**Why**
- A hobby-shop chain wants a first aircraft for living-room pilots. It resets prices with us every year.
- The product is a palm-size quadcopter, flown from the chain's own hand-held transmitter.
- Volume: 100,000 a year.
- Ex-works cost aim: €13, without pack, charger and transmitter.

**In the air**
- Flying mass: 22 g at most.
- Size: within 155 x 155 x 40 mm.
- Hover: at least 5 minutes a charge.
- Lift: at least 1.3 times its weight at half charge.
- Rated power: 11 W at full throttle on a steady 3.7 V.
- Control at 20 m indoors.
- The pilot can tell nose from tail in flight.

**In beginners' hands**
- In a square bump against a wall at 1 m/s, no propeller touches the wall or any other part of the aircraft.
- It flies again after a fall of 1 m onto a hard floor.
- The pack is changed without tools and without taking off any cover.
- Propellers and motors are replaced at home without soldering.

**Must work with**
- The chain's DSM2/DSMX transmitters, 2.4 GHz.
- The chain's stick pack: one lithium-polymer cell, 3.7 V, 150 mAh, 3.75 A at most. It is 44 mm long overall. The pouch is 11.5 x 6.5 mm and may swell by a tenth in thickness. The end cap is 12.5 x 6.9 x 5 mm, with a two-pin 1.25 mm socket whose plug is rated at 3 A.

**Who makes it**
- A moulder of small plastic goods with its own electronics line.
- Its moulds open in one direction only, without side cores.
- Its moulding machine gives 150 MPa at most.

The designer's answer:

**1. What 22 g and one small cell allow**

At the mass limit each rotor carries 0.022 x 9.81 / 4 = 0.054 N in hover. The cell gives 3.75 A, but its plug only 3 A, so the plug sets the current. I carry a nominal mass of 17 g. The pieces with their leads add up nearer 19 g, so I work lift on 19 g: 0.047 N a rotor.

Flight hardly loads the structure. A full 0.1 N of thrust, 40 mm out from the middle's corner wall, bends an arm by 4 N mm. Bumps, falls and mould filling set the walls.

**2. An X, because a plus does not fit**

The motors stand 53 mm from the middle, 75 mm from their neighbours. With the arms on the diagonals, the aircraft measures 139 mm over the guards. The same arms laid fore-and-aft and sideways would measure 2 x (85.5 + 0.6) = 172 mm, over the 155 mm limit.

Rotors on a diagonal turn the same way and the two diagonals oppose each other. Speed differences alone then give pitch, roll and yaw, with no moving linkage.

**3. Propellers and motors**

- The propellers are 50 mm in diameter with 20 mm pitch, and give 0.1 N at 25,000 rpm. A 40 mm one of the same shape would give 0.1 x (40/50)⁴ = 0.041 N at that speed, less than hover at the mass limit.
- Hover at 19 g takes 25,000 x √0.47 = 17,100 rpm and an estimated 0.28 mN m. The motor is rated at 0.55 mN m and stalls at 1.3.
- The motors are bought: brushed, coreless, 6 x 15 mm, with a 0.8 mm shaft in two bronze bushes. A thrust washer passes the lift to the lower bush.
- Brushless motors would last longer, but each needs a three-phase bridge of six transistors where a brushed one needs a single switch. That is 24 against 4, and the cost aim decides for brushes.
- The propeller presses straight onto the shaft. Three flats on a 0.71 mm circle, in a bore 3.4 mm deep, are crushed by the shaft, so there is no screw or glue.

**4. One moulding for everything that holds something**

Separate arms, motor holders, guards and battery cradle would make 13 pieces to join. One frame in unfilled PA6 replaces them, again for cost. Glass filling would stiffen the guards, but the latches and motor snaps need stretch.

Without side cores, every face must be reached from above or below:

- The arms are channels open below, with 0.6 mm walls. They are about 6 mm deep at the root and under 5 mm at radius 41 mm, then sweep down to the foot of the motor holder.
- The cradle's floor has gaps under the central ring and its cross bar, so steel can form their undersides.
- Each lead hook in an arm has a window above it.
- The material enters at the cross bar. The sprue is drilled out to 2.8 mm and the edge facing the cell is broken.

**5. Keeping blades off walls**

A stalk runs from each motor holder down to a foot, then up to a short bow 5 mm above the blades. Against a flat wall the bows touch first, at 69.4 mm from the middle. The blade tips reach 62.5 mm, which leaves 7 mm. The stalk passes the tips at about 3 mm, and that gap limits the bump.

**6. Motors that click in**

The can stands on two ledges at the holder's foot, and a closed collar grips its top. The seat is 5.9 mm at its tight upper end for the 6.0 mm can. Two 0.3 mm barbs hook over the rim, each above an open side, where mould steel can reach its underside. A tie 1.4 mm deep joins the holder's cheeks below the can and leaves the leads free. The flat motor plug drops through the collar ahead of the motor.

**7. The cell slides in from behind**

On top of the board the cell would be easy to hold, but every charge would mean removing the cover. Instead it lies beneath the board and is centred on the rotors, from 22 mm ahead to 22 mm behind.

- The opening is 11.8 x 7.3 mm. A swollen cell is 6.5 x 1.1 = 7.15 mm thick.
- A moulded leaf, lifted 0.3 mm by the cell, stops rattle.
- Two latches grip the end cap. The pull to release them is estimated at 4 N.

**8. One board, one plug for each motor**

Receiver, gyroscope and accelerometer, controller and four motor switches share a board of 22.6 x 30 x 0.8 mm, so no wiring runs between modules. Two screws hold it. Two unevenly placed pins let it fit one way only.

The motor sockets stand on top, where a finger reaches them with the canopy off. Each 2.5 A plug carries about 0.7 A. A cut-off and a 3 A fuse are to guard the cell and its plug. The cut-off is still at about 4 A and must come down to 3.4 A, 0.3 A either way.

The thin motor leads loop under the motor, run up inside the arm, snap into the hook and rise past the board's edge. The battery leads have a silicone bead at their solder joints. The antenna is 31 mm of copper wire, a quarter wave at 2.4 GHz, soldered at both ends.

**9. A cover that costs under a gram**

The canopy is 0.25 mm polycarbonate film, estimated at 0.7 g. A moulded shell of 0.6 mm would weigh 0.7 x 0.6 / 0.25 = 1.7 g. A narrow nose, two rear fins and yellow front propellers show the heading.

**Making, at 100,000 a year**

- Frame: injection moulded in PA6, drilled at the sprue, then moistened.
- Propellers: injection moulded in PA6, in two hands and two colours.
- Canopy: vacuum formed, then trimmed on a router from the top and both sides.
- Board: four layers, etched, placed and reflowed.
- Antenna: wire bent four times and cut off.
- Bought: motors, pack, plugs, sockets and screws.

**Assembly**

1. Solder the sockets, antenna and battery lead to the board; add the silicone bead.
2. Set the board on its pins and drive the two screws.
3. Pass each plug through its collar and push the motor down until it clicks. Match senses on the diagonals.
4. Snap the leads into the arms and press in the plugs.
5. Check each motor's direction before fitting propellers.
6. Press on the propellers while backing the motors' end caps.
7. Spring the canopy over its two pegs.
8. Slide in the cell, plug it in and test-hover.

**Check against the brief**

- Mass, 22 g: to be weighed. It is 17 g nominal and about 19 g by adding up the pieces, but the board is drawn without its chips. These and thicker stalks and arms may together bring it to 21 g.
- Size: met, 139 x 139 x 33 mm.
- Hover, 5 minutes: to be tested. At an estimated 1.2 A, four fifths of the charge lasts 0.8 x 0.15 / 1.2 = 0.1 h, or 6 minutes. At 21 g the current rises to 1.2 x (21/19) x √(21/19) = 1.4 A, which leaves just over 5 minutes, so the chips and the thicker parts may add no more than that.
- Lift at half charge, 1.3 times the weight: to be tested. The sagging cell allows about 21,300 rpm, so 4 x 0.1 x (21.3/25)² = 0.29 N against 0.19 N of weight, or 1.5 times. At 21 g it is 0.29 / 0.21 = 1.4 times, a margin of under a tenth on an estimated thrust, which must be measured before release.
- Power: met by calculation, 4 x 0.73 A x 3.7 V = 10.8 W plus the electronics, about 11 W, before the firmware's planned limit of 2.5 A for all four motors.
- Range of 20 m: to be tested.
- Nose from tail: provided for by shape and colour; to be tested with pilots.
- Bump at 1 m/s: missed. A guard takes an estimated 2.7 N before its stalk reaches the blade. Two guards absorb 2 x ½ x 2.7 N x 3 mm = 8 mJ, which is 19 g at 0.9 m/s at best, since the wall meets the bows at their ends and also pushes the arms sideways. Moist nylon is softer still. The stalks were kept light. They must be thickened on the side away from the blades, to a size worked out in moist nylon for ½ x 0.021 kg x (1 m/s)² = 10.5 mJ at the bows' ends, as the chips and thicker stalks and arms may together add 2 g. The arms' roots must bear this bump too: its sideways share, already about 2.7 N x sin 45° = 1.9 N, is more than the 0.8 N found below.
- Fall of 1 m: missed by calculation when it lands on one guard, otherwise to be tested. The weak spot is a sideways blow on a guard, estimated at 55 MPa per newton at the arm's root. Dry nylon yields at about 80 MPa, but moist nylon, as in this frame, at about 45 MPa, so 0.8 N would reach it, and a fall onto one guard may break the arm. The fall brings 0.019 x 9.81 x 1 = 0.19 J, which 0.8 N would need about 230 mm to absorb. The frame is moistened after moulding, so that an overloaded arm bends rather than cracks. The arms must also be wider and thicker, to a size worked out in moist nylon, most of all at the root, with the canopy's notches cut to suit. Falls onto one guard must then show whether what the chips leave of the 2 g is enough for it to fly again. The model that follows still has the thin stalks and arms and the canopy notches that fit them, and can't be released until all three are changed.
- Pack change: met, no tools and the canopy stays on.
- Home repair: met on soldering, as propellers pull off and motors unplug. To take a motor out, the collar must be sprung oval until the barbs let go; how easily that goes at home is to be tested.
- Transmitter: the radio hardware suits DSM2/DSMX. The firmware for protocol, levelling and current limits is still to be written and tested.
- Pack: met on size, swelling and plug fit. The current limit is missed as drawn: full throttle takes about 2.5 A from the sagging cell, but a jammed motor takes more until the firmware cuts it. The cut-off in the model acts only above about 4 A, over the cell's 3.75 A, so it must be reset to 3.4 A, 0.3 A either way, before release. At the top of that tolerance, 3.7 A, it will act below 3.75 A, and at the bottom, 3.1 A, it will stay above the 11 W / 3.7 V = 3.0 A of full throttle on a steady supply. A 3 A fuse carries a current just below the cut-off for long, so the plug's warming at up to 3.7 A must be checked.
- Moulds without side cores: met.
- Machine pressure: to be tested. The frame needs an estimated 130 of 150 MPa, a thin margin and the price of one long, thin moulding.
- Cost, €13: not costed. Brushed motors, the single frame and the snap fits serve it. Parts, moulding and assembly must be priced before release, with the chain's yearly price reset in mind.

design.py (build123d, millimetres) builds the pieces and their assembly, and ends with product, the parts list, where each made piece names the folder of its shop programs. Its other words: bodies: what moves as one, the first standing still; joins: how the copies of a body hold; joints: a tree, each at 0 in the pose drawn; flexible: thin and springy; cables: drawn only; order: each copy with the way it comes from, and how far; show: about six seconds of the product at work; in_place: wound, tied or threaded where it sits; yearly: how many are made in a year; spec: the ratings, loads, sizes and flows of such a product; drives: what moves each axis; balances: it walks, flies, swims or balances. Part 1 of 2:

FILE: design.py
"""Palm-size brushed quadcopter: one moulded frame, four coreless motors, one board, a stick cell and a film canopy.

Its hand-held transmitter is a controller in a case of its own, linked by radio, and is left out.
"""

import functools
import math

from build123d import *


# The nose points to -y, so the pilot's left is +x. A limb is drawn along +x and turned to its corner.
MOTOR_R = 53  # middle to motor axis: a diagonal of 106
# Each rotor: angle of its arm, sense seen from above, angle of its blades
ROTORS = {"front left": (-45, "CCW", -19.5), "front right": (-135, "CW", 43.5), "rear right": (135, "CCW", -14.5), "rear left": (45, "CW", 16)}
ARM_ANGLES = [angle for angle, _, _ in ROTORS.values()]
WALL, DRAFT = 0.6, 0.6
UP = (Align.CENTER, Align.CENTER, Align.MIN)

# Motor: coreless 6 x 15 with a 0.8 shaft. Heights are from the back of its end cap
MOTOR_Z, MOTOR_D, MOTOR_L, SHAFT_D, SHAFT_END = 8, 6, 15, 0.8, 19.9
CAN_T, CAN_BOSS, CAP_H, CAP_FLOOR = 0.3, 0.6, 2.6, 0.9
TUBE_D, TUBE_Z, BUSH_D, BUSH_L = 2, 4.6, 1.5, 1.4
MAGNET_D, MAGNET_L = 4.2, 8
CUP_D, CUP_BORE, CUP_Z, CUP_L = 5.1, 4.5, 3, 10
COMMUTATOR_D, COMMUTATOR_Z, BARS, PLATE_T, WASHER_T = 1.4, 1.3, 5, 0.8, 0.15
LEAD_D, LEAD_BEND, LEAD_OFF = 0.55, 2.1, 1.3  # thin-walled AWG 30

# Motor holder: a collar on two cheeks, which end in an ear each
COLLAR_D, COLLAR_L, COLLAR_Z, HOLDER_DRAFT = 7.1, 7.8, 19, 1.2  # across and along the arm
CHEEK_Z, CHEEK_W, WINDOW_R = 6, (3.4, 3.8), 0.5  # width at the foot and at the collar
EAR_H, EAR_W = 0.9, 3
SEAT_D, SEAT_DRAFT, RELIEF_D, RELIEF_DRAFT = 5.9, 0.5, 6.08, 0.8  # the seat grips the standard 6 mm can; the cheeks stand off it, so that the collar can spring oval
BARB, BARB_T, BARB_LAND, BARB_PLAY = 0.3, 0.7, 0.15, 0.2  # one on each open side; it clicks over the rim of the longest can
LEDGE_R, TIE_TOP, TIE_SIDES = 1.9, 7.4, (0.35, 2.05)  # the can stands on two ledges, clear of the tie between them, so its leads are free however it is turned
BARB_Z = MOTOR_Z + MOTOR_L + BARB_PLAY
HOLDER_TOP = BARB_Z + BARB_T
EAR_TOP = HOLDER_TOP + EAR_H

# Arm: a channel, open below. Rows: radius, half width at the back, height of the back
ARM = [(11, 3.0, 23), (16, 2.7, 22.9), (22, 2.2, 22.4), (30, 1.8, 21.1), (40, 1.4, 18.4), (45, 1.25, 16.7), (48, 1.2, 15.9), (50.3, 1.2, 16.2)]
ARM_EDGE = [(17, 17), (30, 15.9), (41.5, 13.3), (49.2, 6.3)]  # its lower edge: three arcs that run into each other
ARM_DRAFT = 1.5
CLIP_R, CLIP_L, CLIP_W, CLIP_Z, CLIP_SIDE = 30.5, 1.8, 1.25, 16, 0.45  # a hook under a window holds the leads in the channel
CLIP_LIP, CLIP_LIP_H = 0.55, 1.3  # the leads snap through the 0.5 slit beside its lip and lie one on the other behind it
CLIP_RIB = 0.8  # the hook hangs on a rib of the channel's wall

# Stalk. Rows, from the holder outward: radius and height of its middle, depth, width
GUARD_R, GUARD_Z, GUARD_HALF, GUARD_SAG, GUARD_D = 85.5, 31.8, 16.8, 4.7, (1.2, 0.8)
STALK = [(55.7, 9.7, 7.2, 2.7), (58, 9.2, 5.2, 2.2), (61, 8.1, 4.4, 1.9), (64.5, 6.6, 4.2, 1.8), (67.5, 5.4, 4.3, 1.8), (70.4, 5.4, 4.4, 1.8), (73, 7.3, 4.2, 1.7),
         (75.6, 10.3, 3.9, 1.7), (78.2, 14.5, 3.4, 1.6), (80.4, 19.3, 2.9, 1.5), (81.7, 23.7, 2.4, 1.4), (82.2, 27.3, 2.0, 1.4), (82.4, 29.6, 1.6, 1.5), (83, 31, 1.3, 2.1),
         (84.1, 31.7, 1.0, 3.1), (GUARD_R, GUARD_Z, 0.8, 4.4)]  # it passes the blade tips at 3 mm
FOOT = [(68.6, 0, 1.8, 1.1), (69.2, 2, 3.9, 1.3), (69.4, 4.7, 7.4, 1.5)]  # radius, height, length, width

# Cell: a 1S 150 mAh stick with the socket in its cap
CELL_W, CELL_H, CELL_L, CELL_CAP, CELL_CAP_W, CELL_CAP_H, CELL_CAP_R = 11.5, 6.5, 44, 5, 12.5, 6.9, 0.3
POWER_LEAD_D, POWER_LEAD_BEND, POWER_LEAD_Z, POWER_LOOP_Y = 1, 3.4, 20.5, 29.5  # AWG 26
BEAD_W, BEAD_H = 2.2, 1.4  # silicone round both leads relieves their solder joints

# Middle of the frame
RING, RING_CORNER, RING_Z, RING_TOP, RING_WALL = 11.3, 12.3, 17, 22.5, 0.7
BAR_W, BAR_T, SPRUE_PAD, SPRUE_HOLE = 2.8, 1.1, 4.8, 2.8  # the cross bar; the sprue is drilled out of its middle
CELL_PLAY, CELL_SWELL, EDGE_R = 0.3, 0.8, 0.3  # room beside and above a new cell, which swells by a tenth; the edges that it passes are rounded
CRADLE_END, CRADLE_WALL, RUNNER_H, UPRIGHT_W, LEDGE_W, STRAP_W = 17, 0.75, 1.8, 2.6, 1.9, 2.6  # the cell's cradle
LEAF_W, LEAF_TIP, LEAF_PRESS = 3, 3.7, 0.3  # a leaf, drawn as moulded, keeps the cell down on the ledges and gives way as it swells
LATCH_T, LATCH_H, LATCH_GAP, LATCH_BARB, LATCH_LAND, LATCH_PRESS = 0.65, 4.8, 0.1, 0.5, 0.3, 0.05  # a latch on each side of the cell's cap
LATCH_RAMPS = 60, 30  # the cell is pulled out over the first with about 4 N and pushed in over the second
CRADLE_HALF, CRADLE_Z = (CELL_W + CELL_PLAY) / 2, RING_Z - CELL_H - CELL_SWELL
SCREWS, BOSS_D, PILOT_D, PILOT_DEPTH = [(-9.2, 0), (9.2, 0)], 2.9, 1.1, 4.7  # for 1.4 thread-forming screws
POSTS, POST_D, PIN_D, PIN_H = [(-5, -10.9), (-3, 10.9)], 1.7, 1, 1.3  # unevenly placed, so the board fits one way only
CROSSINGS = [(POSTS[0][1], POST_D + 0.5), (0, BAR_W + 0.5), (POSTS[1][1], POST_D + 0.5)]  # y and width of the gaps in its floor, under the ring and the cross bar
PEG_Y, PEG_Z, PEG_D, PEG_ROOT_D, PEG_SHOULDER, PEG_TIP = -2.5, 20.7, 1.2, 1.8, 13.5, 15  # these hold the canopy down on the four arms

# Board
BOARD_Z, BOARD_T, BOARD_W, BOARD_L, BOARD_CORNER = 24.5, 0.8, 22.6, 30, 2.5
SCREW_D, SCREW_L, SCREW_HOLE, PIN_HOLE = 1.4, 5, 1.6, 1.2
POWER_HOLES, POWER_HOLE = [(5.2, 13.2), (2.8, 13.2)], 0.8
ANTENNA_HOLES, ANTENNA_HOLE, TAIL = [(5, -13.5), (-5, -13.5)], 0.6, 1.4  # its feed, and a blank land that steadies its tip; the tails are clipped after soldering
ANTENNA_D, ANTENNA_L, ANTENNA_BEND, ANTENNA_DROP = 0.4, 31, 1.5, 2.5  # a quarter wave at 2.4 GHz: down, forward, across, back and up

# Battery plug, to the sizes of the two-pin 1.25 mm ultra-micro series; the origin is between the pins
PITCH, CONTACT_D, CONTACT_SUNK = 1.25, 0.32, 0.6
FLANGE_L, FLANGE_W, FLANGE_OFF = 4.25, 3.2, 0.45
PLUG_L, PLUG_W, PLUG_IN, PLUG_OUT, PLUG_GRIP, KEY_W = 3.2, 2.1, 2.5, 1.4, 0.04, 0.8

# Motor plugs and sockets, to the sizes of the two-pin 1.2 mm Pico-EZmate series: the plug is pressed in from above, and its leads leave along +x
SOCKET_PITCH, SOCKET_L, SOCKET_W, SOCKET_H, SOCKET_BACK, SOCKET_WALL, SOCKET_FLOOR = 1.2, 4.5, 4.2, 1.4, 2, 0.5, 0.25
MATED_H, NECK_L, NECK_W, BLADE_L, BLADE_T = 1.6, 0.8, 2.3, 1, 0.15  # the neck keys the plug; each contact is a blade
SOCKET_X, SOCKET_Y, LEAD_DOWN_X = 7.5, 4.9, 12.3  # on top of the board; the leads come up past its edge

# Propeller, 50 x 20. Rows: radius, width in plan, rise of the back, fall of the face
PROP_D, PROP_PITCH, PROP_Z, ROOT_ANGLE, EDGE_T = 50, 20, 26.6, 28, 0.26
BLADE = [(0.6, 2.2, 0.45, 0.4), (3.5, 2.4, 0.45, 0.3), (6, 3.2, 0.45, 0.15), (8, 4.6, 0.45, 0.07), (10, 6.1, 0.45, 0.03), (12.5, 7.4, 0.45, 0.03),
         (15, 7.9, 0.45, 0.03), (18, 7.6, 0.42, 0.03), (21, 6.6, 0.38, 0.03), (23.3, 5.5, 0.34, 0.03), (25.5, 4.2, 0.3, 0.03)]
HUB_D, HUB_BELOW, HUB_ABOVE, HUB_ROUND = 2.9, 2.1, 2.2, 1
HUB_BORE, HUB_FLATS, HUB_MOUTH = 0.9, 0.71, 1.2  # three flats in the bore are crushed by the standard 0.8 shaft
HUB_DEPTH = MOTOR_Z + SHAFT_END - PROP_Z + HUB_BELOW  # it is pressed home on the shaft's end

# Canopy; its stripes are printed and left off. Rows: y, floor between the ridges, inner and outer x of a ridge, its height, its fall outward, width of the shoulder below it
FILM, FORM_Z, FLANK_DRAFT = 0.25, 11, 5
HULL = [(-31.5, 17.2, 2.6, 4.0, 17.7, 1.0, 0.8), (-29.5, 19.8, 3.4, 4.9, 20.3, 1.2, 0.9), (-27, 22.2, 4.7, 6.5, 22.9, 1.3, 0.9), (-23, 24.6, 6.5, 8.7, 25.6, 1.3, 1.0),
        (-16, 27.0, 8.2, 11.0, 28.5, 1.0, 1.2), (-9, 28.2, 8.9, 11.8, 30.1, 0.7, 1.3), (-2, 28.9, 9.0, 12.0, 31.0, 0.7, 1.4), (6, 28.9, 8.7, 11.9, 31.1, 0.8, 1.4),
        (14, 27.9, 8.3, 11.8, 30.6, 0.9, 1.2), (20, 26.9, 8.1, 11.7, 30.0, 0.8, 1.0), (26, 25.8, 8.0, 11.3, 28.9, 0.7, 0.9)]
COCKPIT = [(-27, 2.4, 21.4), (-24, 4.3, 25.3), (-18, 6.1, 29.3), (-10, 6.8, 31.8), (-2, 6.9, 32.6), (6, 6.7, 31.9), (10.5, 6.2, 30.2), (13.5, 5.2, 27.2)]  # y, half width, crown
COCKPIT_DEPTH, HULL_ROUNDS = 5.5, (1.2, 1.1, 1.5, 6)  # radii at the floor, at both edges of a ridge and at the shoulder
NOSE_Y, NOSE_R, NOSE_DRAFT = -30.2, 22, 10  # the blunt front, at the foot of the form
PODS, POD_ROOT, POD_END = [(FORM_Z - 1, 18.7, -3), (26.6, 14.7, 10.2), (29, 11.6, 13)], 9.3, 25.5  # height, half width and front corner of the side pods
# The trim line seen from the side (y, z): the chin, and a notch that sits on each arm; the opening between the fins (x, y)
CANOPY_EDGE = [(NOSE_Y, 14.6), (-27.6, 14.6), (-26.2, 17.4), (-21, 19.4), (-16.8, 20.6), (-15.4, 22.75), (-9.9, 22.75), (-8.4, 17.8), (-2.5, 18.4), (2, 16.4),
               (11.4, 18.8), (12.8, 22.4), (19, 22.4), (22.4, 25.2), (24, 27.6), (24, 31)]
TAIL_GAP, TRIM_R, PEG_HOLE = [(5, 14.4), (7.6, 25)], 1.25, 1.25


def slope(degrees):
    return math.tan(math.radians(degrees))


def arm_body(wall=0.0):
    """The arm with its rounded back, drawn on down past its lower edge; with wall, the channel in it."""
    foot = CHEEK_Z - 2 - wall
    with BuildPart() as body:
        for radius, half, back in ARM:
            with BuildSketch(Plane.YZ.offset(radius - wall)) as section:
                wide = half - wall + (back - wall - foot) * slope(ARM_DRAFT)
                Polygon((-wide, foot), (wide, foot), (half - wall, back - wall), (wall - half, back - wall), align=None)
                fillet(section.vertices().group_by(Axis.Y)[-1], 0.65 * (half - wall) + 0.25 * (WALL - wall))
        loft()
    return body.part


def arm_edge():
    points, arcs = [Vector(radius, 0, z) for radius, z in ARM_EDGE], []
    for start, end in zip(points, points[1:]):
        arcs.append(Edge.make_tangent_arc(start, arcs[-1] % 1 if arcs else Vector(1, 0, 0), end))
    return Wire(arcs)


def under_arm():
    """All that lies below the arm's lower edge."""
    edge = arm_edge()
    with BuildPart() as below:
        with BuildLine() as outline:
            add(edge)
            Polyline(edge @ 1, (MOTOR_R, 0, ARM_EDGE[-1][1]), (MOTOR_R, 0, 0), (0, 0, 0), (0, 0, RING_Z), edge @ 0)
        extrude(Face(outline.wire()), amount=RING / 2, both=True)
    return below.part


def oval(wide, high, y=0.0):
    """An ellipse that is drawn from its lowest point whichever way it is longer, so that a loft through such ovals has no twist."""
    points = [Vector(wide / 2 * math.sin(k * math.pi / 6), y - high / 2 * math.cos(k * math.pi / 6)) for k in range(12)]
    return Face(Wire(Edge.make_spline(points, periodic=True, parameters=list(range(13)))))


def stalk():
    """An oval strut from the holder down to the knee with its foot, and up to the guard, where it flares."""
    with BuildPart() as part:
        for k, (radius, z, deep, wide) in enumerate(STALK):
            before, after = STALK[max(k - 1, 0)], STALK[min(k + 1, len(STALK) - 1)]
            way = Vector(after[0] - before[0], 0, after[1] - before[1]) if 0 < k < len(STALK) - 1 else Vector(1, 0, 0)
            with BuildSketch(Plane((radius, 0, z), x_dir=(0, -1, 0), z_dir=way)):
                add(oval(wide, deep))
        loft()
        for radius, z, long, wide in FOOT:
            with BuildSketch(Plane((radius, 0, z))):
                Ellipse(long / 2, wide / 2, rotation=180)
        loft()
    return part.part


def guard_bow():
    return Edge.make_three_point_arc(*[(GUARD_R - GUARD_SAG * abs(side), side * GUARD_HALF, GUARD_Z) for side in (-1, 0, 1)])


def guard():
    """A round bow that tapers to its ends."""
    bow = guard_bow()
    with BuildPart() as part:
        for k in range(7):
            with BuildSketch(Plane(bow @ (k / 6), x_dir=(0, 0, 1), z_dir=bow % (k / 6))):
                Circle((GUARD_D[0] - (GUARD_D[0] - GUARD_D[1]) * (k / 3 - 1) ** 2) / 2)
        loft()
        with Locations(bow @ 0, bow @ 1):
            Sphere(GUARD_D[1] / 2 + 0.03)
    return part.part


def holder_blank():
    spread = 2 * (HOLDER_TOP - CHEEK_Z) * slope(HOLDER_DRAFT)
    with BuildPart() as part:
        with BuildSketch(Plane((MOTOR_R, 0, CHEEK_Z))):
            SlotOverall(COLLAR_L + spread, COLLAR_D + spread)
        extrude(amount=EAR_TOP - CHEEK_Z, taper=HOLDER_DRAFT)
        with BuildSketch(Plane.YZ.offset(MOTOR_R)):
            Polygon((EAR_W / 2, HOLDER_TOP), (COLLAR_D, HOLDER_TOP), (COLLAR_D, EAR_TOP), (EAR_W / 2 - EAR_H, EAR_TOP), align=None)
            mirror(about=Plane.YZ)
        extrude(amount=COLLAR_D, both=True, mode=Mode.SUBTRACT)
    return part.part


def holder_windows():
    """The two open sides below the collar."""
    with BuildPart() as part:
        with BuildSketch(Plane.YZ.offset(MOTOR_R)) as side:
            Polygon((CHEEK_W[0] / 2, CHEEK_Z), (COLLAR_D, CHEEK_Z), (COLLAR_D, COLLAR_Z), (CHEEK_W[1] / 2, COLLAR_Z), align=None)
            fillet(side.vertices().sort_by_distance((CHEEK_W[1] / 2, COLLAR_Z))[0], WINDOW_R)
            mirror(about=Plane.YZ)
        extrude(amount=COLLAR_D, both=True)
    return part.part


def holder_relief(foot=MOTOR_Z):
    """The drafted room from cheek to cheek, upward from foot; it covers the whole tie, and the two arcs of the seat are left beside it."""
    low, high = (RELIEF_D / 2 + (z - MOTOR_Z) * slope(RELIEF_DRAFT) for z in (foot, EAR_TOP))
    with BuildPart() as part:
        with Locations((MOTOR_R, 0, foot)):
            Cone(low, high, EAR_TOP - foot, align=UP)
        with BuildSketch(Plane.YZ.offset(MOTOR_R)):
            with Locations((0, CHEEK_Z)):
                Trapezoid(2 * (TIE_SIDES[1] + EAR_TOP * slope(DRAFT)) + 0.02, EAR_TOP, 90 + DRAFT, align=(Align.CENTER, Align.MIN))
        extrude(amount=COLLAR_D, both=True, mode=Mode.INTERSECT)
    return part.part


def holder_tie():
    """The bar from cheek to cheek, under the can; it swells out into one window"""
    with BuildPart() as part:
        with BuildSketch(Plane((MOTOR_R, 0, CHEEK_Z))):
            Circle(SEAT_D / 2 - 0.1)
            Rectangle(SEAT_D, TIE_SIDES[1], align=(Align.CENTER, Align.MIN), mode=Mode.INTERSECT)
        extrude(amount=TIE_TOP - CHEEK_Z)
    return part.part


def holder_bore():
    """From above: lead-in, two barbs, the seat, the ledges, and the notch beside the tie, into which the leads slip from one side."""
    seat, tip, mouth = SEAT_D / 2, MOTOR_D / 2 - BARB, MOTOR_D / 2 + 0.1
    foot, land = COLLAR_Z - 1, BARB_Z + BARB_LAND
    with BuildPart() as part:
        with BuildSketch(Plane.XZ):
            with Locations((MOTOR_R, 0)):
                Polygon((0, foot), (seat + (land - foot) * slope(SEAT_DRAFT), foot), (seat, land), (mouth, HOLDER_TOP), (0, HOLDER_TOP), align=None)
        revolve(axis=Axis((MOTOR_R, 0, 0), (0, 0, 1)))
        with BuildSketch(Plane.YZ.offset(MOTOR_R)):
            Polygon((tip, BARB_Z), (COLLAR_D / 2, BARB_Z), (COLLAR_D / 2, HOLDER_TOP), (MOTOR_D / 2, HOLDER_TOP), (tip, land), align=None)
            mirror(about=Plane.YZ)
        extrude(amount=seat, both=True, mode=Mode.SUBTRACT)
        add(holder_relief())
        with BuildSketch(Plane.XZ) as step:
            with Locations((MOTOR_R, TIE_TOP)):
                Rectangle(2 * LEDGE_R, 2 * (MOTOR_Z - TIE_TOP), align=(Align.CENTER, Align.MIN))
            fillet(step.vertices().group_by(Axis.Y)[0], WINDOW_R)
        extrude(amount=TIE_SIDES[1], both=True)
        with BuildSketch(Plane((MOTOR_R, TIE_SIDES[0], CHEEK_Z))):
            RectangleRounded(2 * LEDGE_R - 0.1, CHEEK_W[0], WINDOW_R, align=(Align.CENTER, Align.MAX))
        extrude(amount=MOTOR_Z - CHEEK_Z)
    return part.part


def channel():
    """The room in the arm, from the wall that closes the ring's corner to the holder's inner cheek."""
    high = COLLAR_Z - CHEEK_Z + 4
    with BuildPart() as part:
        add(arm_body(WALL))
        with Locations((MOTOR_R, 0, CHEEK_Z - 4)):
            Cone(COLLAR_D / 2 + 0.15, COLLAR_D / 2 + 0.15 + high * slope(DRAFT), high, align=UP, mode=Mode.SUBTRACT)
        with BuildSketch():
            Rectangle(2 * (RING_CORNER + RING_WALL - RING_Z * slope(DRAFT)), RING)
        extrude(amount=BOARD_Z, taper=-DRAFT, mode=Mode.SUBTRACT)
    return part.part


def clip_blank():
    """The lead clip with the rib that carries it"""
    with BuildPart() as part:
        with BuildSketch(Plane.XY.offset(CLIP_Z)):
            with Locations((CLIP_R, CLIP_SIDE - CLIP_W + 0.05)):
                Rectangle(CLIP_L - 0.1, CLIP_W - 0.1, align=(Align.CENTER, Align.MIN))
                Rectangle(CLIP_RIB, 2 * CLIP_W, align=(Align.CENTER, Align.MIN))
        extrude(amount=RING_TOP - CLIP_Z, taper=-DRAFT / 2)
        add(arm_body(WALL / 4), mode=Mode.INTERSECT)
    return part.part


def clip_window():
    """The opening in the arm's back through which the top of the lead clip is moulded; it steps down behind the clip's lip."""
    with BuildPart() as part:
        with BuildSketch(Plane.XY.offset(CLIP_Z + WALL)):
            with Locations((CLIP_R, CLIP_SIDE)):
                Rectangle(CLIP_L, CLIP_W, align=(Align.CENTER, Align.MAX))
        extrude(amount=RING_TOP - CLIP_Z, taper=-DRAFT)
        with BuildSketch(Plane.XY.offset(CLIP_Z + WALL)):  # the lip
            with Locations((CLIP_R, CLIP_SIDE - CLIP_W + 0.05 + CLIP_LIP)):
                Rectangle(2 * CLIP_L, CLIP_W, align=(Align.CENTER, Align.MAX))
        extrude(amount=CLIP_LIP_H, taper=DRAFT, mode=Mode.SUBTRACT)
    return part.part


@functools.cache
def limb():
    """Arm, motor holder, stalk and guard."""
    with BuildPart() as part:
        add(arm_body())
        add(under_arm(), mode=Mode.SUBTRACT)
        add(holder_blank() - holder_windows())
        add(holder_tie())
        add(channel(), mode=Mode.SUBTRACT)
        add(clip_blank())
        add(clip_window(), mode=Mode.SUBTRACT)
        add(stalk())
        add(holder_bore(), mode=Mode.SUBTRACT)
        add(guard())
    return part.part


def ring_room():
    """The well in the middle of the frame: a square whose corners are cut square to the arms."""
    inside = RING - RING_WALL - 0.05
    with BuildPart() as part:
        with BuildSketch(Plane.XY.offset(RING_Z)):
            Rectangle(2 * inside, 2 * inside)
            Rectangle(2 * RING_CORNER, 2 * RING_CORNER, rotation=45, mode=Mode.INTERSECT)
        extrude(amount=BOARD_Z - RING_Z, taper=-DRAFT)
    return part.part


def ring_edges():
    """What is rounded off the ring's lower edges where the cell passes under them"""
    thick = RING_WALL + 0.05
    with BuildPart() as part:
        with BuildSketch(Plane.YZ):
            with Locations((RING - thick / 2, RING_Z), (thick / 2 - RING, RING_Z)):
                Rectangle(2 * thick, 2 * EDGE_R - 0.1)
                RectangleRounded(thick + 0.02, 2 * thick, EDGE_R, align=(Align.CENTER, Align.MIN), mode=Mode.SUBTRACT)
        extrude(amount=CRADLE_HALF, both=True)
    return part.part


def cross_bar():
    """It carries the screw bosses; its edges and its hole are broken toward the cell"""
    with BuildPart() as part:
        with BuildSketch(Plane.XY.offset(RING_Z)) as plan:
            Rectangle(2 * RING - RING_WALL + 0.2, BAR_W)
            Circle(SPRUE_PAD / 2)
            fillet(plan.vertices().filter_by_position(Axis.X, -SPRUE_PAD, SPRUE_PAD).filter_by(lambda v: v.Y != 0), 1)
        extrude(amount=BAR_T)
        fillet(part.faces().sort_by(Axis.Z)[0].edges(), EDGE_R)
        with Locations(Plane.XY.offset(RING_Z).reverse()):
            CounterSinkHole(SPRUE_HOLE / 2, SPRUE_HOLE / 2 + EDGE_R, counter_sink_angle=90)
    return part.part


def latch_plan():
    """The inner side of a latch, from its root to its end; its ramp bears on the rounded edge of the cell's cap and holds that against the cradle"""
    inside, tip = CELL_CAP_W / 2 + LATCH_GAP, CELL_CAP_W / 2 - LATCH_BARB
    hold, lead = map(slope, LATCH_RAMPS)
    crest = CRADLE_END + CELL_CAP + (LATCH_BARB - CELL_CAP_R * (1 - math.tan(math.radians(90 - LATCH_RAMPS[0]) / 2))) / hold - LATCH_PRESS
    return [(inside, CRADLE_END), (inside, crest - (inside - tip) / hold), (tip, crest), (tip, crest + LATCH_LAND), (inside, crest + LATCH_LAND + (inside - tip) / lead)]


def trough(half, z):
    """A plan, given by its left half, drawn up from z with draft to the top of the cross bar."""
    high = RING_Z + BAR_T - z
    with BuildPart() as part:
        for rise in (0, high):
            with BuildSketch(Plane.XY.offset(z + rise)):
                side = [(x + rise * slope(DRAFT), y) for x, y in half]
                Polygon(*side, *[(-x, y) for x, y in side[::-1]], align=None)
        loft(ruled=True)
    return part.part


def cradle_blank():
    """The cradle's outside; behind the ring its walls thicken, to give the latches a stiff root."""
    wall, (inside, end) = CRADLE_HALF + CRADLE_WALL, latch_plan()[-1]
    return trough([(wall, -RING + 0.1), (wall, RING + 0.5), (inside + LATCH_T, RING + 1.5), (inside + LATCH_T, end)], CRADLE_Z - WALL)


def under_crossings():
    """The room through which the undersides of ring and cross bar are moulded."""
    with BuildPart() as part:
        with BuildSketch(Plane.XY.offset(RING_Z)):
            for y, wide in CROSSINGS:
                with Locations((0, y)):
                    Rectangle(2 * (CRADLE_HALF + (RING_Z - CRADLE_Z) * slope(DRAFT)) + 0.04, wide)
        extrude(amount=CRADLE_Z - WALL - RING_Z, taper=-DRAFT)
    return part.part


def floor_opening():
    """What is open between the ledges, from the front strap to the rear one."""
    front, rear = CROSSINGS[0][0] + CROSSINGS[0][1] / 2 + STRAP_W, CROSSINGS[2][0]
    with BuildPart() as part:
        with BuildSketch(Plane.XY.offset(CRADLE_Z - WALL)) as plan:
            with Locations((0, front)):
                Rectangle(2 * (CRADLE_HALF - LEDGE_W), rear - front, align=(Align.CENTER, Align.MIN))
            fillet(plan.vertices().group_by(Axis.Y)[0], 2)
        extrude(amount=RING_Z + BAR_T - CRADLE_Z + WALL, taper=HOLDER_DRAFT)
    return part.part


def cradle():
    """Two runners with ledges guide the cell all the way in. Each hangs on three uprights and ends in a latch; a strap ties them at each end"""
    floor, top, plan = CRADLE_Z - WALL, RING_Z + BAR_T, latch_plan()
    with BuildPart() as part:
        add(cradle_blank())
        add(trough([(CRADLE_HALF, -RING), (CRADLE_HALF, CRADLE_END)], CRADLE_Z), mode=Mode.SUBTRACT)
        add(trough([*plan, (plan[-1][0], plan[-1][1] + 1)], floor), mode=Mode.SUBTRACT)
        with BuildSketch(Plane.YZ) as windows:
            with GridLocations(RING - UPRIGHT_W / 2, 0, 2, 1):
                with Locations((0, top)):
                    Trapezoid(RING - 1.5 * UPRIGHT_W, top - CRADLE_Z - RUNNER_H, 85, align=(Align.CENTER, Align.MIN), rotation=180)
            fillet(windows.vertices().group_by(Axis.Y)[0], 1.5)
            Polygon((RING + 1.5, top), (CRADLE_END, floor + LATCH_H), (2 * CRADLE_END, floor + LATCH_H), (2 * CRADLE_END, top), align=None)
        extrude(amount=RING, both=True, mode=Mode.SUBTRACT)
        add(under_crossings(), mode=Mode.SUBTRACT)
        add(floor_opening(), mode=Mode.SUBTRACT)
        with BuildSketch(Plane.YZ):  # a lead-in at the mouth and after each gap
            with Locations((CRADLE_END, CRADLE_Z), *[(y - wide / 2, CRADLE_Z) for y, wide in CROSSINGS[1:]]):
                Polygon((0, 0), (-3 * EDGE_R, 0), (0, -EDGE_R), align=None)
        extrude(amount=CRADLE_HALF, both=True, mode=Mode.SUBTRACT)
    return part.part


def leaf_arc():
    """The middle line (y, z) of the leaf, from its tip on the cell to its root in the ring's rear wall."""
    return Edge.make_tangent_arc((LEAF_TIP, CRADLE_Z + CELL_H + WALL / 2 - LEAF_PRESS), (1, 0), (RING - RING_WALL / 2 - 0.1, RING_Z + WALL))


def leaf():
    with BuildPart() as part:
        with BuildSketch(Plane.YZ):
            SlotArc(leaf_arc(), WALL)
        extrude(amount=LEAF_W / 2, both=True)
    return part.part


def pegs():
    """A shouldered peg on each side of the ring, with a round tip that the canopy rides over"""
    root = RING - RING_WALL / 2
    with BuildPart() as part:
        with BuildSketch(Plane.XZ.offset(-PEG_Y)) as profile:
            with Locations((0, PEG_Z)):
                Polygon((root, 0), (PEG_TIP, 0), (PEG_TIP, PEG_D / 2), (PEG_SHOULDER, PEG_D / 2), (PEG_SHOULDER, PEG_ROOT_D / 2), (root, PEG_ROOT_D / 2), align=None)
            fillet(profile.vertices().group_by(Axis.X)[-1].sort_by(Axis.Y)[-1], 0.35)
        revolve(axis=Axis((0, PEG_Y, PEG_Z), (1, 0, 0)))
        mirror(about=Plane.YZ)
    return part.part


@functools.cache
def make_frame():
    high = BOARD_Z - RING_Z
    with BuildPart() as frame:
        with BuildSketch(Plane.XY.offset(RING_Z)):
            Rectangle(2 * RING, 2 * RING)
        extrude(amount=RING_TOP - RING_Z, taper=DRAFT)
        with Locations(*[Rot(0, 0, angle) for angle in ARM_ANGLES]):
            add(arm_body(WALL / 2), mode=Mode.SUBTRACT)
            add(limb())
        add(ring_room(), mode=Mode.SUBTRACT)
        add(pegs())
        add(ring_edges(), mode=Mode.SUBTRACT)
        add(cross_bar())
        add(cradle())
        add(leaf())
        with Locations(*[(x, y, RING_Z) for x, y in SCREWS]):  # screw bosses, cored from below
            Cone(BOSS_D / 2 + high * slope(DRAFT), BOSS_D / 2, high, align=UP)
            Cylinder(BOSS_D / 2 - WALL, high - PILOT_DEPTH, align=UP, mode=Mode.SUBTRACT)
        with Locations(*[(x, y, BOARD_Z) for x, y in SCREWS]):
            CounterSinkHole(PILOT_D / 2, SCREW_D / 2 + 0.05, PILOT_DEPTH, 60)
        with Locations(*[(x, y, RING_Z + BAR_T) for x, y in POSTS]):  # posts with locating pins
            Cone(POST_D / 2 + high * slope(DRAFT), POST_D / 2, high - BAR_T, align=UP)
            Cylinder(PIN_D / 2, high - BAR_T + PIN_H, align=UP)
        chamfer(frame.edges().filter_by(GeomType.CIRCLE).filter_by_position(Axis.Z, BOARD_Z + PIN_H - 0.01, BOARD_Z + PIN_H + 0.01), 0.25)
    return frame.part


def blade_angle(radius):
    return min(ROOT_ANGLE, math.degrees(math.atan(PROP_PITCH / (2 * math.pi * radius))))


@functools.cache
def propeller(sense):
    """Two blades of constant pitch on a round-topped hub; the leading edge is the high one."""
    lead, tip = 1 if sense == "CCW" else -1, PROP_D / 2
    with BuildPart() as blade:
        for radius, width, back, face in BLADE:
            y, z = lead * width / 2, width / 2 * slope(blade_angle(radius))
            with BuildSketch(Plane.YZ.offset(radius)):
                with BuildLine():
                    upper = Spline((y, z + EDGE_T / 2), (0.25 * y, 0.25 * z + EDGE_T / 2 + back), (-y, EDGE_T / 2 - z))
                    lower = Spline((y, z - EDGE_T / 2), (0, -EDGE_T / 2 - face), (-y, -EDGE_T / 2 - z))
                    Line(upper @ 0, lower @ 0)
                    Line(upper @ 1, lower @ 1)
                make_face()
        loft()
        with BuildSketch():  # the tip: square behind, rounded in front
            with BuildLine():
                end = ThreePointArc((tip - 0.2, -3 * lead), (tip, -1 * lead), (tip - 1.4, 3 * lead))
                Polyline(end @ 1, (tip + 2, 3 * lead), (tip + 2, -3 * lead), end @ 0)
            make_face()
        extrude(amount=2, both=True, mode=Mode.SUBTRACT)
    with BuildPart() as part:
        with Locations((0, 0, -HUB_BELOW)):
            Cylinder(HUB_D / 2, HUB_BELOW + HUB_ABOVE, align=UP, rotation=(0, 0, 90))
        fillet(part.edges().sort_by(Axis.Z)[-1], HUB_ROUND)
        with PolarLocations(0, 2):
            add(blade.part)
        with BuildSketch(Plane.XY.offset(-HUB_BELOW)):
            Circle(HUB_BORE / 2)
            RegularPolygon(HUB_FLATS / 2, 3, major_radius=False, mode=Mode.INTERSECT)
        extrude(amount=HUB_DEPTH, mode=Mode.SUBTRACT)
        with Locations((0, 0, -HUB_BELOW)):  # lead-in
            Cone(HUB_MOUTH / 2, 0, HUB_MOUTH / 2 / slope(30), align=UP, mode=Mode.SUBTRACT)
    return part.part


def make_cw_propeller():
    return propeller("CW")


def make_ccw_propeller():
    return propeller("CCW")


def section_plane(rows, k, column, wall):
    """The plane of a canopy row; an inner row moves back a little where the roof climbs, so that the film stays even."""
    before, after = rows[max(k - 1, 0)], rows[min(k + 1, len(rows) - 1)]
    climb = math.atan2(after[column] - before[column], after[0] - before[0])
    return Plane.XZ.offset(-rows[k][0] - wall * math.tan(climb / 2))


def before_nose(wall):
    """What lies ahead of the nose's slightly bowed front."""
    high = 20
    with BuildPart() as part:
        with Locations((0, NOSE_Y, FORM_Z)):
            Box(16, 10, high, align=UP)
        with Locations((0, NOSE_Y + NOSE_R, FORM_Z)):
            Cone(NOSE_R - wall, NOSE_R - wall - high * slope(NOSE_DRAFT), high, align=UP, mode=Mode.SUBTRACT)
    return part.part


def hull(wall):
    """The canopy's body with its two ridges; with wall, the room inside it."""
    with BuildPart() as body:
        for k, (_, floor, inner, outer, ridge, fall, shoulder) in enumerate(HULL):
            knee = ridge - fall - 3
            half = [(inner - 0.8 - 0.7 * (ridge - floor), floor), (inner - 0.2, ridge + 0.1), (outer, ridge - fall), (outer + shoulder, knee),
                    (outer + shoulder + (knee - FORM_Z) * slope(FLANK_DRAFT), FORM_Z)]
            with BuildSketch(section_plane(HULL, k, 4, wall)) as section:
                Polygon(*half[::-1], *[(-x, z) for x, z in half], align=None)
                for (x, z), radius in zip(half, HULL_ROUNDS):
                    fillet(section.vertices().filter_by(lambda v: math.hypot(abs(v.X) - x, v.Y - z) < 0.01), radius)
                if wall:
                    offset(amount=-wall)
        loft()
        add(before_nose(wall), mode=Mode.SUBTRACT)
    return body.part


def cockpit(wall):
    with BuildPart() as body:
        for k, (_, half, crown) in enumerate(COCKPIT):
            with BuildSketch(section_plane(COCKPIT, k, 2, wall)):
                add(oval(2 * (half - wall), 2 * (COCKPIT_DEPTH - wall), crown - COCKPIT_DEPTH))
        loft()
    return body.part


def pods(wall):
    """A pod on each flank, with a slanting scoop in front."""
    with BuildPart() as body:
        for z, half, front in PODS:
            out = half - POD_ROOT
            with BuildSketch(Plane.XY.offset(z - wall / 2)) as plan:
                side = [(POD_ROOT, front - 1.1 * out), (half, front), (half - 0.1, 17), (half - 0.22 * out - 0.6, POD_END)]
                Polygon(*side, (POD_ROOT, POD_END), align=None)
                for corner, radius in zip(side[1:3], (0.8, 8)):
                    fillet(plan.vertices().sort_by_distance(corner)[0], radius)
                if wall:
                    offset(amount=-wall)
        loft(ruled=True)
        mirror(about=Plane.YZ)
    return body.part


@functools.cache
def canopy_form(wall=0.0):
    with BuildPart() as body:
        add(hull(wall))
        add(cockpit(wall))
        add(pods(wall))
    return body.part


@functools.cache
def make_canopy():
    with BuildPart() as canopy:
        add(canopy_form())
        add(canopy_form(FILM), mode=Mode.SUBTRACT)
        with BuildSketch(Plane.YZ) as side:
            Polygon(*CANOPY_EDGE, (CANOPY_EDGE[-1][0], 40), (NOSE_Y, 40), align=None)
            fillet(side.vertices().filter_by(lambda v: v.X > NOSE_Y + 0.1 and v.Y < CANOPY_EDGE[-1][1] - 0.1), TRIM_R)
            with Locations((PEG_Y, PEG_Z)):  # holes for the pegs
                Circle(PEG_HOLE / 2, mode=Mode.SUBTRACT)
        extrude(amount=25, both=True, mode=Mode.INTERSECT)
        with BuildSketch() as gap:
            Polygon(*TAIL_GAP, *[(-x, y) for x, y in TAIL_GAP[::-1]], align=None)
            fillet(gap.vertices().group_by(Axis.Y)[0], TRIM_R)
        extrude(amount=40, mode=Mode.SUBTRACT)
    return canopy.part


def tube(outside, bore, z, length):
    with BuildPart() as part:
        with BuildSketch(Plane.XY.offset(z)):
            Circle(outside / 2)
            Circle(bore / 2, mode=Mode.SUBTRACT)
        extrude(amount=length)
    return part.part


def make_motor_can():
    """The steel can, which closes the magnetic circuit, with the tube that stands in from its front wall."""
    with BuildPart() as can:
        Cylinder(MOTOR_D / 2, MOTOR_L, align=UP)
        chamfer(can.edges().sort_by(Axis.Z)[-1], 0.15)
        Cylinder(MOTOR_D / 2 - CAN_T, MOTOR_L - CAN_T, align=UP, mode=Mode.SUBTRACT)
        with Locations((0, 0, TUBE_Z)):
            Cylinder(TUBE_D / 2, MOTOR_L + CAN_BOSS - TUBE_Z, align=UP)
            Cylinder(BUSH_D / 2, MOTOR_L, align=UP, mode=Mode.SUBTRACT)
    return can.part


def make_motor_magnet():
    """Two poles, magnetised across its diameter"""
    return tube(MAGNET_D, TUBE_D, TUBE_Z, MAGNET_L)


def make_motor_bush():
    """An oiled bronze bush at each end of the tube"""
    return tube(BUSH_D, SHAFT_D + 0.04, 0, BUSH_L)


def make_motor_end_cap():
    with BuildPart() as cap:
        Cylinder(MOTOR_D / 2 - CAN_T, CAP_H, align=UP)
        with Locations((0, 0, CAP_FLOOR)):
            Cylinder(MOTOR_D / 2 - CAN_T - 0.5, CAP_H, align=UP, mode=Mode.SUBTRACT)
        with PolarLocations(LEAD_OFF, 2):
            Cylinder(LEAD_D / 2 + 0.03, CAP_FLOOR, align=UP, mode=Mode.SUBTRACT)
    return cap.part


def make_motor_brush():
    """A spring leaf on a post over its lead's hole; it bears on the side of the commutator."""
    with BuildPart() as brush:
        with BuildSketch(Plane.XY.offset(CAP_FLOOR)):
            with Locations((LEAD_OFF, 0.2)):
                Rectangle(0.7, 1.2)
        extrude(amount=1.4)
        with BuildSketch(Plane.XY.offset(COMMUTATOR_Z + 0.3)):
            with Locations((LEAD_OFF, COMMUTATOR_D / 2 - 0.01)):
                Rectangle(LEAD_OFF + 0.6, 0.08, align=(Align.MAX, Align.MIN))
        extrude(amount=0.6)
    return brush.part


def make_motor_shaft():
    with BuildPart() as shaft:
        with Locations((0, 0, CAP_FLOOR + 0.05)):
            Cylinder(SHAFT_D / 2, SHAFT_END - CAP_FLOOR - 0.05, align=UP)
        chamfer(shaft.edges().filter_by(GeomType.CIRCLE), 0.1)
    return shaft.part


def make_motor_commutator():
    """The plate that joins winding and shaft, with the bars behind it and the thrust collar in front."""
    with BuildPart() as plate:
        add(tube(COMMUTATOR_D, SHAFT_D, COMMUTATOR_Z, CUP_Z - COMMUTATOR_Z))
        with Locations((0, 0, COMMUTATOR_Z)):
            with PolarLocations(COMMUTATOR_D / 2, BARS):
                Box(0.2, 0.08, CUP_Z - COMMUTATOR_Z, align=UP, mode=Mode.SUBTRACT)
        add(tube(CUP_BORE, SHAFT_D, CUP_Z, PLATE_T))
        add(tube(BUSH_D, SHAFT_D, CUP_Z, TUBE_Z - WASHER_T - 0.05 - CUP_Z))
    return plate.part


def make_motor_washer():
    """It passes the propeller's lift to the lower bush"""
    return tube(BUSH_D, SHAFT_D, TUBE_Z - WASHER_T - 0.05, WASHER_T)


def make_motor_winding():
    """The self-supporting copper cup that turns between magnet and can"""
    return tube(CUP_D, CUP_BORE, CUP_Z, CUP_L)


def plug_outline(grip=0.0):
    """The nose of the battery plug, with its key."""
    with BuildSketch() as outline:
        with Locations((0, FLANGE_OFF - 0.1)):
            Rectangle(PLUG_L + grip, PLUG_W + grip)
            Rectangle(KEY_W, PLUG_W / 2 + 0.35, align=(Align.CENTER, Align.MIN))
    return outline.sketch


def socket_room(z):
    """The room for a plug below a mouth at z, with a lead-in."""
    with BuildPart() as room:
        with BuildSketch(Plane.XY.offset(z)):
            add(plug_outline())
        extrude(amount=-PLUG_IN)
        with BuildSketch(Plane.XY.offset(z - 0.3)):
            with Locations((0, FLANGE_OFF - 0.1)):
                Rectangle(PLUG_L, PLUG_W)
        extrude(amount=0.3, taper=-30)
    return room.part


def motor_plug_outline(grip=0.0):
    """The body of a motor plug, and the neck through which its leads leave."""
    with BuildSketch() as outline:
        with Locations((SOCKET_WALL - SOCKET_BACK, 0)):
            Rectangle(SOCKET_L - SOCKET_WALL - NECK_L, SOCKET_W - 2 * SOCKET_WALL + grip, align=(Align.MIN, Align.CENTER))
            Rectangle(SOCKET_L - SOCKET_WALL, NECK_W, align=(Align.MIN, Align.CENTER))
    return outline.sketch


def contact_blades(play=0.0):
    with BuildPart() as blades:
        with Locations((SOCKET_WALL - SOCKET_BACK + BLADE_L, 0, SOCKET_FLOOR)):
            with GridLocations(0, SOCKET_PITCH, 1, 2):
                Box(BLADE_L + play, BLADE_T, SOCKET_H - 2 * SOCKET_FLOOR + play, align=UP)
    return blades.part


def make_motor_socket():
    """An open tray that stands on the board, with a lead-in round its mouth."""
    with BuildPart() as socket:
        with Locations((-SOCKET_BACK, 0)):
            Box(SOCKET_L, SOCKET_W, SOCKET_H, align=(Align.MIN, Align.CENTER, Align.MIN))
        with BuildSketch(Plane.XY.offset(SOCKET_FLOOR)):
            add(motor_plug_outline())
        extrude(amount=SOCKET_H, mode=Mode.SUBTRACT)
        with BuildSketch(Plane.XY.offset(SOCKET_H - 0.3)):
            add(motor_plug_outline())
        extrude(amount=0.3, taper=-30, mode=Mode.SUBTRACT)
        add(contact_blades())
    return socket.part


def make_motor_plug():
    """It has its socket's origin, and stands proud of it for a fingertip."""
    with BuildPart() as plug:
        with BuildSketch(Plane.XY.offset(SOCKET_FLOOR)):
            add(motor_plug_outline(PLUG_GRIP))
        extrude(amount=MATED_H - SOCKET_FLOOR)
        add(contact_blades(0.1), mode=Mode.SUBTRACT)
        with BuildSketch(Plane.YZ.offset(SOCKET_L - SOCKET_BACK)):
            with Locations((0, (SOCKET_FLOOR + MATED_H) / 2)):
                with GridLocations(SOCKET_PITCH, 0, 2, 1):
                    Circle(LEAD_D / 2 + 0.05)
        extrude(amount=-2 * NECK_L, mode=Mode.SUBTRACT)
    return plug.part


def make_battery_plug():
    """Its flange stands on the socket's mouth at z = 0."""
    with BuildPart() as plug:
        with BuildSketch():
            add(plug_outline(PLUG_GRIP))
        extrude(amount=0.1 - PLUG_IN)
        with Locations((0, FLANGE_OFF)):
            Box(FLANGE_L, FLANGE_W, PLUG_OUT, align=UP)
        with GridLocations(PITCH, 0, 2, 1):
            Cylinder(POWER_LEAD_D / 2 + 0.03, PLUG_OUT, align=UP, mode=Mode.SUBTRACT)
            with Locations((0, 0, -PLUG_IN)):
                Cylinder(CONTACT_D / 2 - 0.01, PLUG_IN - CONTACT_SUNK + 0.1, align=UP, mode=Mode.SUBTRACT)
    return plug.part


def make_battery_pouch():
    """It lies along -z behind the cap, whose shoulder is at z = 0."""
    with BuildPart() as pouch:
        with BuildSketch():
            RectangleRounded(CELL_W, CELL_H, 1.5)
        extrude(amount=CELL_CAP - CELL_L)
        chamfer(pouch.faces().sort_by(Axis.Z)[0].edges(), 1)
    return pouch.part


def make_battery_cap():
    """Wider than the pouch, it stops against the end of the cradle; its socket has a pin for each pole."""
    with BuildPart() as cap:
        with BuildSketch():
            RectangleRounded(CELL_CAP_W, CELL_CAP_H, 0.8)
        extrude(amount=CELL_CAP)
        fillet(cap.faces().sort_by(Axis.Z)[-1].edges(), CELL_CAP_R)
        add(socket_room(CELL_CAP), mode=Mode.SUBTRACT)
        with GridLocations(PITCH, 0, 2, 1):
            Cylinder(CONTACT_D / 2, CELL_CAP - CONTACT_SUNK, align=UP)
    return cap.part


def make_lead_relief():
    """It hangs under the board, whose underside is at z = 0."""
    with BuildPart() as bead:
        with BuildSketch():
            SlotCenterPoint(tuple((a + b) / 2 for a, b in zip(*POWER_HOLES)), POWER_HOLES[0], BEAD_W)
        extrude(amount=-BEAD_H)
        fillet(bead.faces().sort_by(Axis.Z)[0].edges(), 0.5)
        with Locations(*POWER_HOLES):
            Hole(POWER_LEAD_D / 2)
    return bead.part


def antenna_corners():
    """Its origin is where it leaves the underside of the board, at its feed."""
    across = ANTENNA_HOLES[1][0] - ANTENNA_HOLES[0][0]
    forward = round((ANTENNA_L - abs(across) - 2 * ANTENNA_DROP + 4 * ANTENNA_BEND * (2 - math.pi / 2)) / 2, 1)
    leg = [(0, TAIL), (0, -ANTENNA_DROP), (-forward, -ANTENNA_DROP)]
    return [*[(0, y, z) for y, z in leg], *[(across, y, z) for y, z in leg[::-1]]]


def make_antenna():
    with BuildPart() as wire:
        with BuildLine():
            FilletPolyline(*antenna_corners(), radius=ANTENNA_BEND)
        with BuildSketch(Plane.XY.offset(TAIL)):
            Circle(ANTENNA_D / 2)
        sweep()
    return wire.part


def make_screw():
    """Pan-head thread-forming screw 1.4 x 5 with a cross recess."""
    with BuildPart() as screw:
        with BuildSketch(Plane.XZ) as profile:
            Polygon((0, -SCREW_L), (0.15, -SCREW_L), (SCREW_D / 2, 1.1 - SCREW_L), (SCREW_D / 2, 0), (1.35, 0), (1.35, 1.15), (0, 1.15), align=None)
            fillet(profile.vertices().sort_by_distance((1.35, 1.15))[0], 0.5)
        revolve(axis=Axis.Z)
        with BuildSketch(Plane.XY.offset(1.15)):
            Rectangle(1.5, 0.35)
            Rectangle(0.35, 1.5)
        extrude(amount=-0.7, mode=Mode.SUBTRACT)
    return screw.part


def corner(name):
    """The signs of x and y at a rotor."""
    angle = math.radians(ROTORS[name][0])
    return math.copysign(1, math.cos(angle)), math.copysign(1, math.sin(angle))


def socket_at(name):
    """A motor's socket stands on top of the board, where a finger reaches it once the canopy is off; its leads leave toward the nearer side."""
    sx, sy = corner(name)
    return Location(Plane((sx * SOCKET_X, sy * SOCKET_Y, BOARD_Z + BOARD_T), x_dir=(sx, 0, 0), z_dir=(0, 0, 1)))


def make_board():
    with BuildPart() as board:
        with BuildSketch() as outline:
            Rectangle(BOARD_W, BOARD_L)
            chamfer(outline.vertices(), BOARD_CORNER)
            for places, hole in ((SCREWS, SCREW_HOLE), (POSTS, PIN_HOLE), (POWER_HOLES, POWER_HOLE), (ANTENNA_HOLES, ANTENNA_HOLE)):
                with Locations(*places):
                    Circle(hole / 2, mode=Mode.SUBTRACT)
        extrude(amount=BOARD_T)
    return board.part


def motor_at(name):
    return Rot(0, 0, ROTORS[name][0]) * Pos(MOTOR_R, 0, MOTOR_Z)


def propeller_at(name):
    x, y, _ = motor_at(name).position
    return Location((x, y, PROP_Z), (0, 0, ROTORS[name][2]))


CELL_AT = Location(Plane((0, CRADLE_END, CRADLE_Z + CELL_H / 2), x_dir=(-1, 0, 0), z_dir=(0, 1, 0)))
POWER_PLUG_AT = CELL_AT * Pos(0, 0, CELL_CAP)


def cable(corners, d, radius, finish):
    """A lead that runs straight from corner to corner and rounds each with that radius."""
    corners = [Vector(p) for p in corners]
    ways = [(b - a).normalized() for a, b in zip(corners, corners[1:])]
    through = [(corners[0], ways[0])]
    for point, before, after in zip(corners[1:], ways, ways[1:]):
        half = math.radians(before.get_angle(after)) / 2
        middle = point + (after - before).normalized() * (radius / math.cos(half) - radius), (before + after).normalized()
        reach = radius * math.tan(half)
        through += [(point - before * reach, before), middle, (point + after * reach, after)] if half > 0.3 else [middle]
    through.append((corners[-1], ways[-1]))
    return {"d": d, "finish": finish, "through": [["frame", [round(v, 2) for v in p], [round(v, 3) for v in way]] for p, way in through]}

def motor_lead(name, k):
    """Lead k of a motor: down through the holder's notch, a loop under it, up into the arm, through the hook, out under the arm's root and up past the board into its plug."""
    angle, sense, _ = ROTORS[name]
    sx, sy = corner(name)
    side, above = 2 * k - 1, k * (LEAD_D + 0.1)  # the second lead lies over the first
    hole, clip_v, clip_z = MOTOR_R - side * LEAD_OFF, CLIP_SIDE - (CLIP_W - CLIP_LIP - 0.05) / 2, CLIP_Z + WALL + LEAD_D / 2 + 0.05 + above
    along_arm = [(hole, 0, MOTOR_Z + CAP_FLOOR), (hole, 0, 2 + 2.4 * above), (44.8 + above, 0, 6 + above), (40 + above / 2, 0, 14.5 + above),
                 (CLIP_R + 3, clip_v, clip_z), (CLIP_R - 3, clip_v, clip_z), (20, 0, 15 + above)]
    y, z = sy * (SOCKET_Y + side * SOCKET_PITCH / 2), BOARD_Z + BOARD_T + (SOCKET_FLOOR + MATED_H) / 2
    to_plug = [(sx * LEAD_DOWN_X, y, 14.2 + 1.5 * above), (sx * LEAD_DOWN_X, y, z), (sx * (SOCKET_X + SOCKET_L - SOCKET_BACK - NECK_L), y, z)]
    plus = side == -sx * sy  # pin 1 of the socket
    colour = {"CW": ("black", "white"), "CCW": ("blue", "red")}[sense][plus]
    return cable([*[Vector(p).rotate(Axis.Z, angle) for p in along_arm], *to_plug], LEAD_D, LEAD_BEND, f"{colour} plastic")


def power_lead(k):
    """From its hole in the board, back over the cell and round into the plug; the first is plus."""
    x, y = POWER_HOLES[k]
    end = (POWER_PLUG_AT * Pos((k - 0.5) * PITCH, 0, PLUG_OUT - 0.5)).position
    corners = [(x, y, BOARD_Z), (x, y, POWER_LEAD_Z), (x - 0.6, POWER_LOOP_Y, POWER_LEAD_Z), (end.X, POWER_LOOP_Y, end.Z), end]
    return cable(corners, POWER_LEAD_D, POWER_LEAD_BEND, ("red plastic", "black plastic")[k])


if __name__ == "__main__":
    can, magnet, bush, end_cap, brush = make_motor_can(), make_motor_magnet(), make_motor_bush(), make_motor_end_cap(), make_motor_brush()
    shaft, commutator, washer, winding = make_motor_shaft(), make_motor_commutator(), make_motor_washer(), make_motor_winding()
    socket, plug, screw = make_motor_socket(), make_motor_plug(), make_screw()
    cw, ccw = ([motor_at(name) for name, (_, sense, _) in ROTORS.items() if sense == way] for way in ("CW", "CCW"))
    bushes, brushes = [Pos(0, 0, TUBE_Z), Pos(0, 0, MOTOR_L + CAN_BOSS - BUSH_L)], [Rot(0, 0, 0), Rot(0, 0, 180)]
    assembly = Compound(children=[
        Location() * make_frame(),  # Frame-1
        Location() * make_canopy(),  # Canopy-1
        propeller_at("front left") * make_ccw_propeller(),  # Front CCW propeller-1
        propeller_at("front right") * make_cw_propeller(),  # Front CW propeller-1
        propeller_at("rear right") * make_ccw_propeller(),  # Rear CCW propeller-1
        propeller_at("rear left") * make_cw_propeller(),  # Rear CW propeller-1
        *[place * can for place in cw],  # Motor can
        *[place * magnet for place in cw],  # Motor magnet
        *[place * seat * bush for place in cw for seat in bushes],  # Motor bush
        *[place * end_cap for place in cw],  # Motor end cap
        *[place * seat * brush for place in cw for seat in brushes],  # Motor brush
        *[place * shaft for place in cw],  # Motor shaft
        *[place * commutator for place in cw],  # Motor commutator
        *[place * washer for place in cw],  # Motor thrust washer
        *[place * winding for place in cw],  # Motor winding
        *[place * can for place in ccw],  # CCW motor can
        *[place * magnet for place in ccw],  # CCW motor magnet
        *[place * seat * bush for place in ccw for seat in bushes],  # CCW motor bush
        *[place * end_cap for place in ccw],  # CCW motor end cap
        *[place * seat * brush for place in ccw for seat in brushes],  # CCW motor brush
        *[place * shaft for place in ccw],  # CCW motor shaft
        *[place * commutator for place in ccw],  # CCW motor commutator
        *[place * washer for place in ccw],  # CCW motor thrust washer
        *[place * winding for place in ccw],  # CCW motor winding
        Location((0, 0, BOARD_Z)) * make_board(),  # Control board-1
        *[Location((x, y, BOARD_Z + BOARD_T)) * screw for x, y in SCREWS],  # Board screw
        *[socket_at(name) * socket for name in ROTORS],  # Motor socket
        *[socket_at(name) * plug for name in ROTORS],  # Motor plug
        Location((*ANTENNA_HOLES[0], BOARD_Z)) * make_antenna(),  # Antenna-1
        Location((0, 0, BOARD_Z)) * make_lead_relief(),  # Lead relief-1
        CELL_AT * make_battery_pouch(),  # Battery pouch-1
        CELL_AT * make_battery_cap(),  # Battery cap-1
        POWER_PLUG_AT * make_battery_plug(),  # Battery plug-1
    ])

# The motor is sold by its sense of rotation, seen from the shaft's end: the plain one turns clockwise. Two of each are bought.
MOTOR = "coreless brushed DC motor 6 x 15, 3.7 V 2.7 W, 12000 rpm/V, 0.8 shaft"
MOTORS = {"CW": ("Motor", f"{MOTOR}, clockwise, white and black leads"), "CCW": ("CCW motor", f"{MOTOR}, anticlockwise, red and blue leads")}
MOTOR_PARTS = {"can": ("steel", "nickel", 0.72), "magnet": ("neodymium magnet", "dark grey paint", 0.58), "bush": ("sintered bronze", "bronze", 0.01),
               "end cap": ("PBT-GF30", "white plastic", 0.04), "brush": ("phosphor bronze", "brass", 0.01), "shaft": ("stainless steel 420", "stainless steel", 0.07),
               "commutator": ("PBT-GF30", "#d9c9a0 plastic", 0.03), "thrust washer": ("PTFE", "white plastic", 0.001), "winding": ("copper", "copper", 0.2)}
BATTERY = "LiPo stick battery 1S 3.7 V 150 mAh 25C with a socket in its cap"
PROPELLERS = {"front left": "Front CCW propeller-1", "front right": "Front CW propeller-1", "rear right": "Rear CCW propeller-1", "rear left": "Rear CW propeller-1"}
THRUST = 0.1  # newtons a propeller at 25,000 rpm
NUMBERS = dict(zip(ROTORS, range(1, 5)))


def motor(name, *parts):
    """The copies of those parts in a rotor's motor; the front motor of each sense is its first."""
    piece, n = MOTORS[ROTORS[name][1]][0], 1 if name.startswith("front") else 2
    return [f"{piece} {part}-{k}" for part in parts for k in ((2 * n - 1, 2 * n) if part in ("bush", "brush") else (n,))]


def spin(turns):
    return {f"{name} rotor": round(360 * count) for name, count in zip(ROTORS, turns)}


product = {
    "name": "Micro quadcopter",
    "yearly": 100000,
    "balances": True,
    "pieces": {
        "Frame": {"folder": "frame", "material": "PA6", "finish": "#151515 plastic"},
        "Canopy": {"folder": "canopy", "material": "PC", "finish": "#111111 plastic", "flexible": True},
        "Front CCW propeller": {"folder": "ccw_propeller", "material": "PA6", "finish": "#d6d814 plastic"},
        "Front CW propeller": {"folder": "cw_propeller", "material": "PA6", "finish": "#d6d814 plastic"},
        "Rear CCW propeller": {"folder": "ccw_propeller", "material": "PA6", "finish": "#151515 plastic"},
        "Rear CW propeller": {"folder": "cw_propeller", "material": "PA6", "finish": "#151515 plastic"},
        "Control board": {"folder": "control_board", "material": "FR4", "finish": "green plastic"},
        "Antenna": {"folder": "antenna", "material": "copper", "finish": "copper"},
        **{f"{piece} {part}": {"bought": bought, "material": material, "finish": finish, "grams": grams}
           for piece, bought in MOTORS.values() for part, (material, finish, grams) in MOTOR_PARTS.items()},
        "Board screw": {"bought": "TAPPING 1.4x5"},
        "Lead relief": {"bought": "neutral-cure silicone adhesive, one bead", "material": "silicone", "finish": "white rubber", "grams": 0.02},
        "Motor socket": {"bought": "Pico-EZmate 78171-0002 top-entry header, 2 pins at 1.2, 2.5 A", "material": "PA6", "finish": "#efe9d8 plastic", "grams": 0.04},
        "Motor plug": {"bought": "Pico-EZmate 78172-0002 crimp plug, 2 pins at 1.2, 2.5 A on AWG 30", "material": "PA6", "finish": "white plastic", "grams": 0.03},
        "Battery pouch": {"bought": BATTERY, "material": "lithium polymer cell", "finish": "aluminium", "grams": 3.9},
        "Battery cap": {"bought": BATTERY, "material": "ABS", "finish": "dark grey plastic", "grams": 0.3},
        "Battery plug": {"bought": "ultra-micro battery plug, 2 pins at 1.25, 3 A", "material": "PA6", "finish": "white plastic", "grams": 0.04},
    },
    "bodies": {"frame": ["Frame-1"], **{f"{name} rotor": [*motor(name, "shaft", "commutator", "thrust washer", "winding"), PROPELLERS[name]] for name in ROTORS}},
    "joins": [
        ["Canopy-1", "Frame-1", "snap"],
        ["Antenna-1", "Control board-1", "solder"],
        ["Lead relief-1", "Control board-1", "glue"],
        ["Battery cap-1", "Battery pouch-1", "glue"],
        ["Battery cap-1", "Frame-1", "snap"],
        ["Battery plug-1", "Battery cap-1", "press"],  # all five plugs hold by their sprung contacts and come out by hand
        *[join for name, n in NUMBERS.items() for join in (
            [*motor(name, "can"), "Frame-1", "snap"],  # the seat also grips the can
            [PROPELLERS[name], *motor(name, "shaft"), "press"],
            [f"Motor socket-{n}", "Control board-1", "solder"],
            [f"Motor plug-{n}", f"Motor socket-{n}", "press"])],
    ],
    "joints": [{"name": f"{name} rotor", "type": "hinge", "on": "frame", "moves": f"{name} rotor", "at": list(propeller_at(name).position),
                "axis": [0, 0, 1 if sense == "CCW" else -1]} for name, (_, sense, _) in ROTORS.items()],
    # 0.8 mN m/A and 2.2 ohms on a steady 3.7 V: 0.55 mN m and 0.73 A at 25,000 rpm, 1.3 mN m at stall.
    # The cell sags under full throttle (0.31 ohm with its leads and guards), so at half charge the rotors reach about 21,300 rpm and lift 1.5 times the weight.
    # Hover takes about 17,000 rpm and 0.28 mN m, and lasts about 6 minutes.
    "drives": [{"joint": f"{name} rotor", "by": motor(name, "can", "shaft"), "rated": 0.00055, "peak": 0.0013, "speed": 25000 * 6, "brake": False} for name in ROTORS],
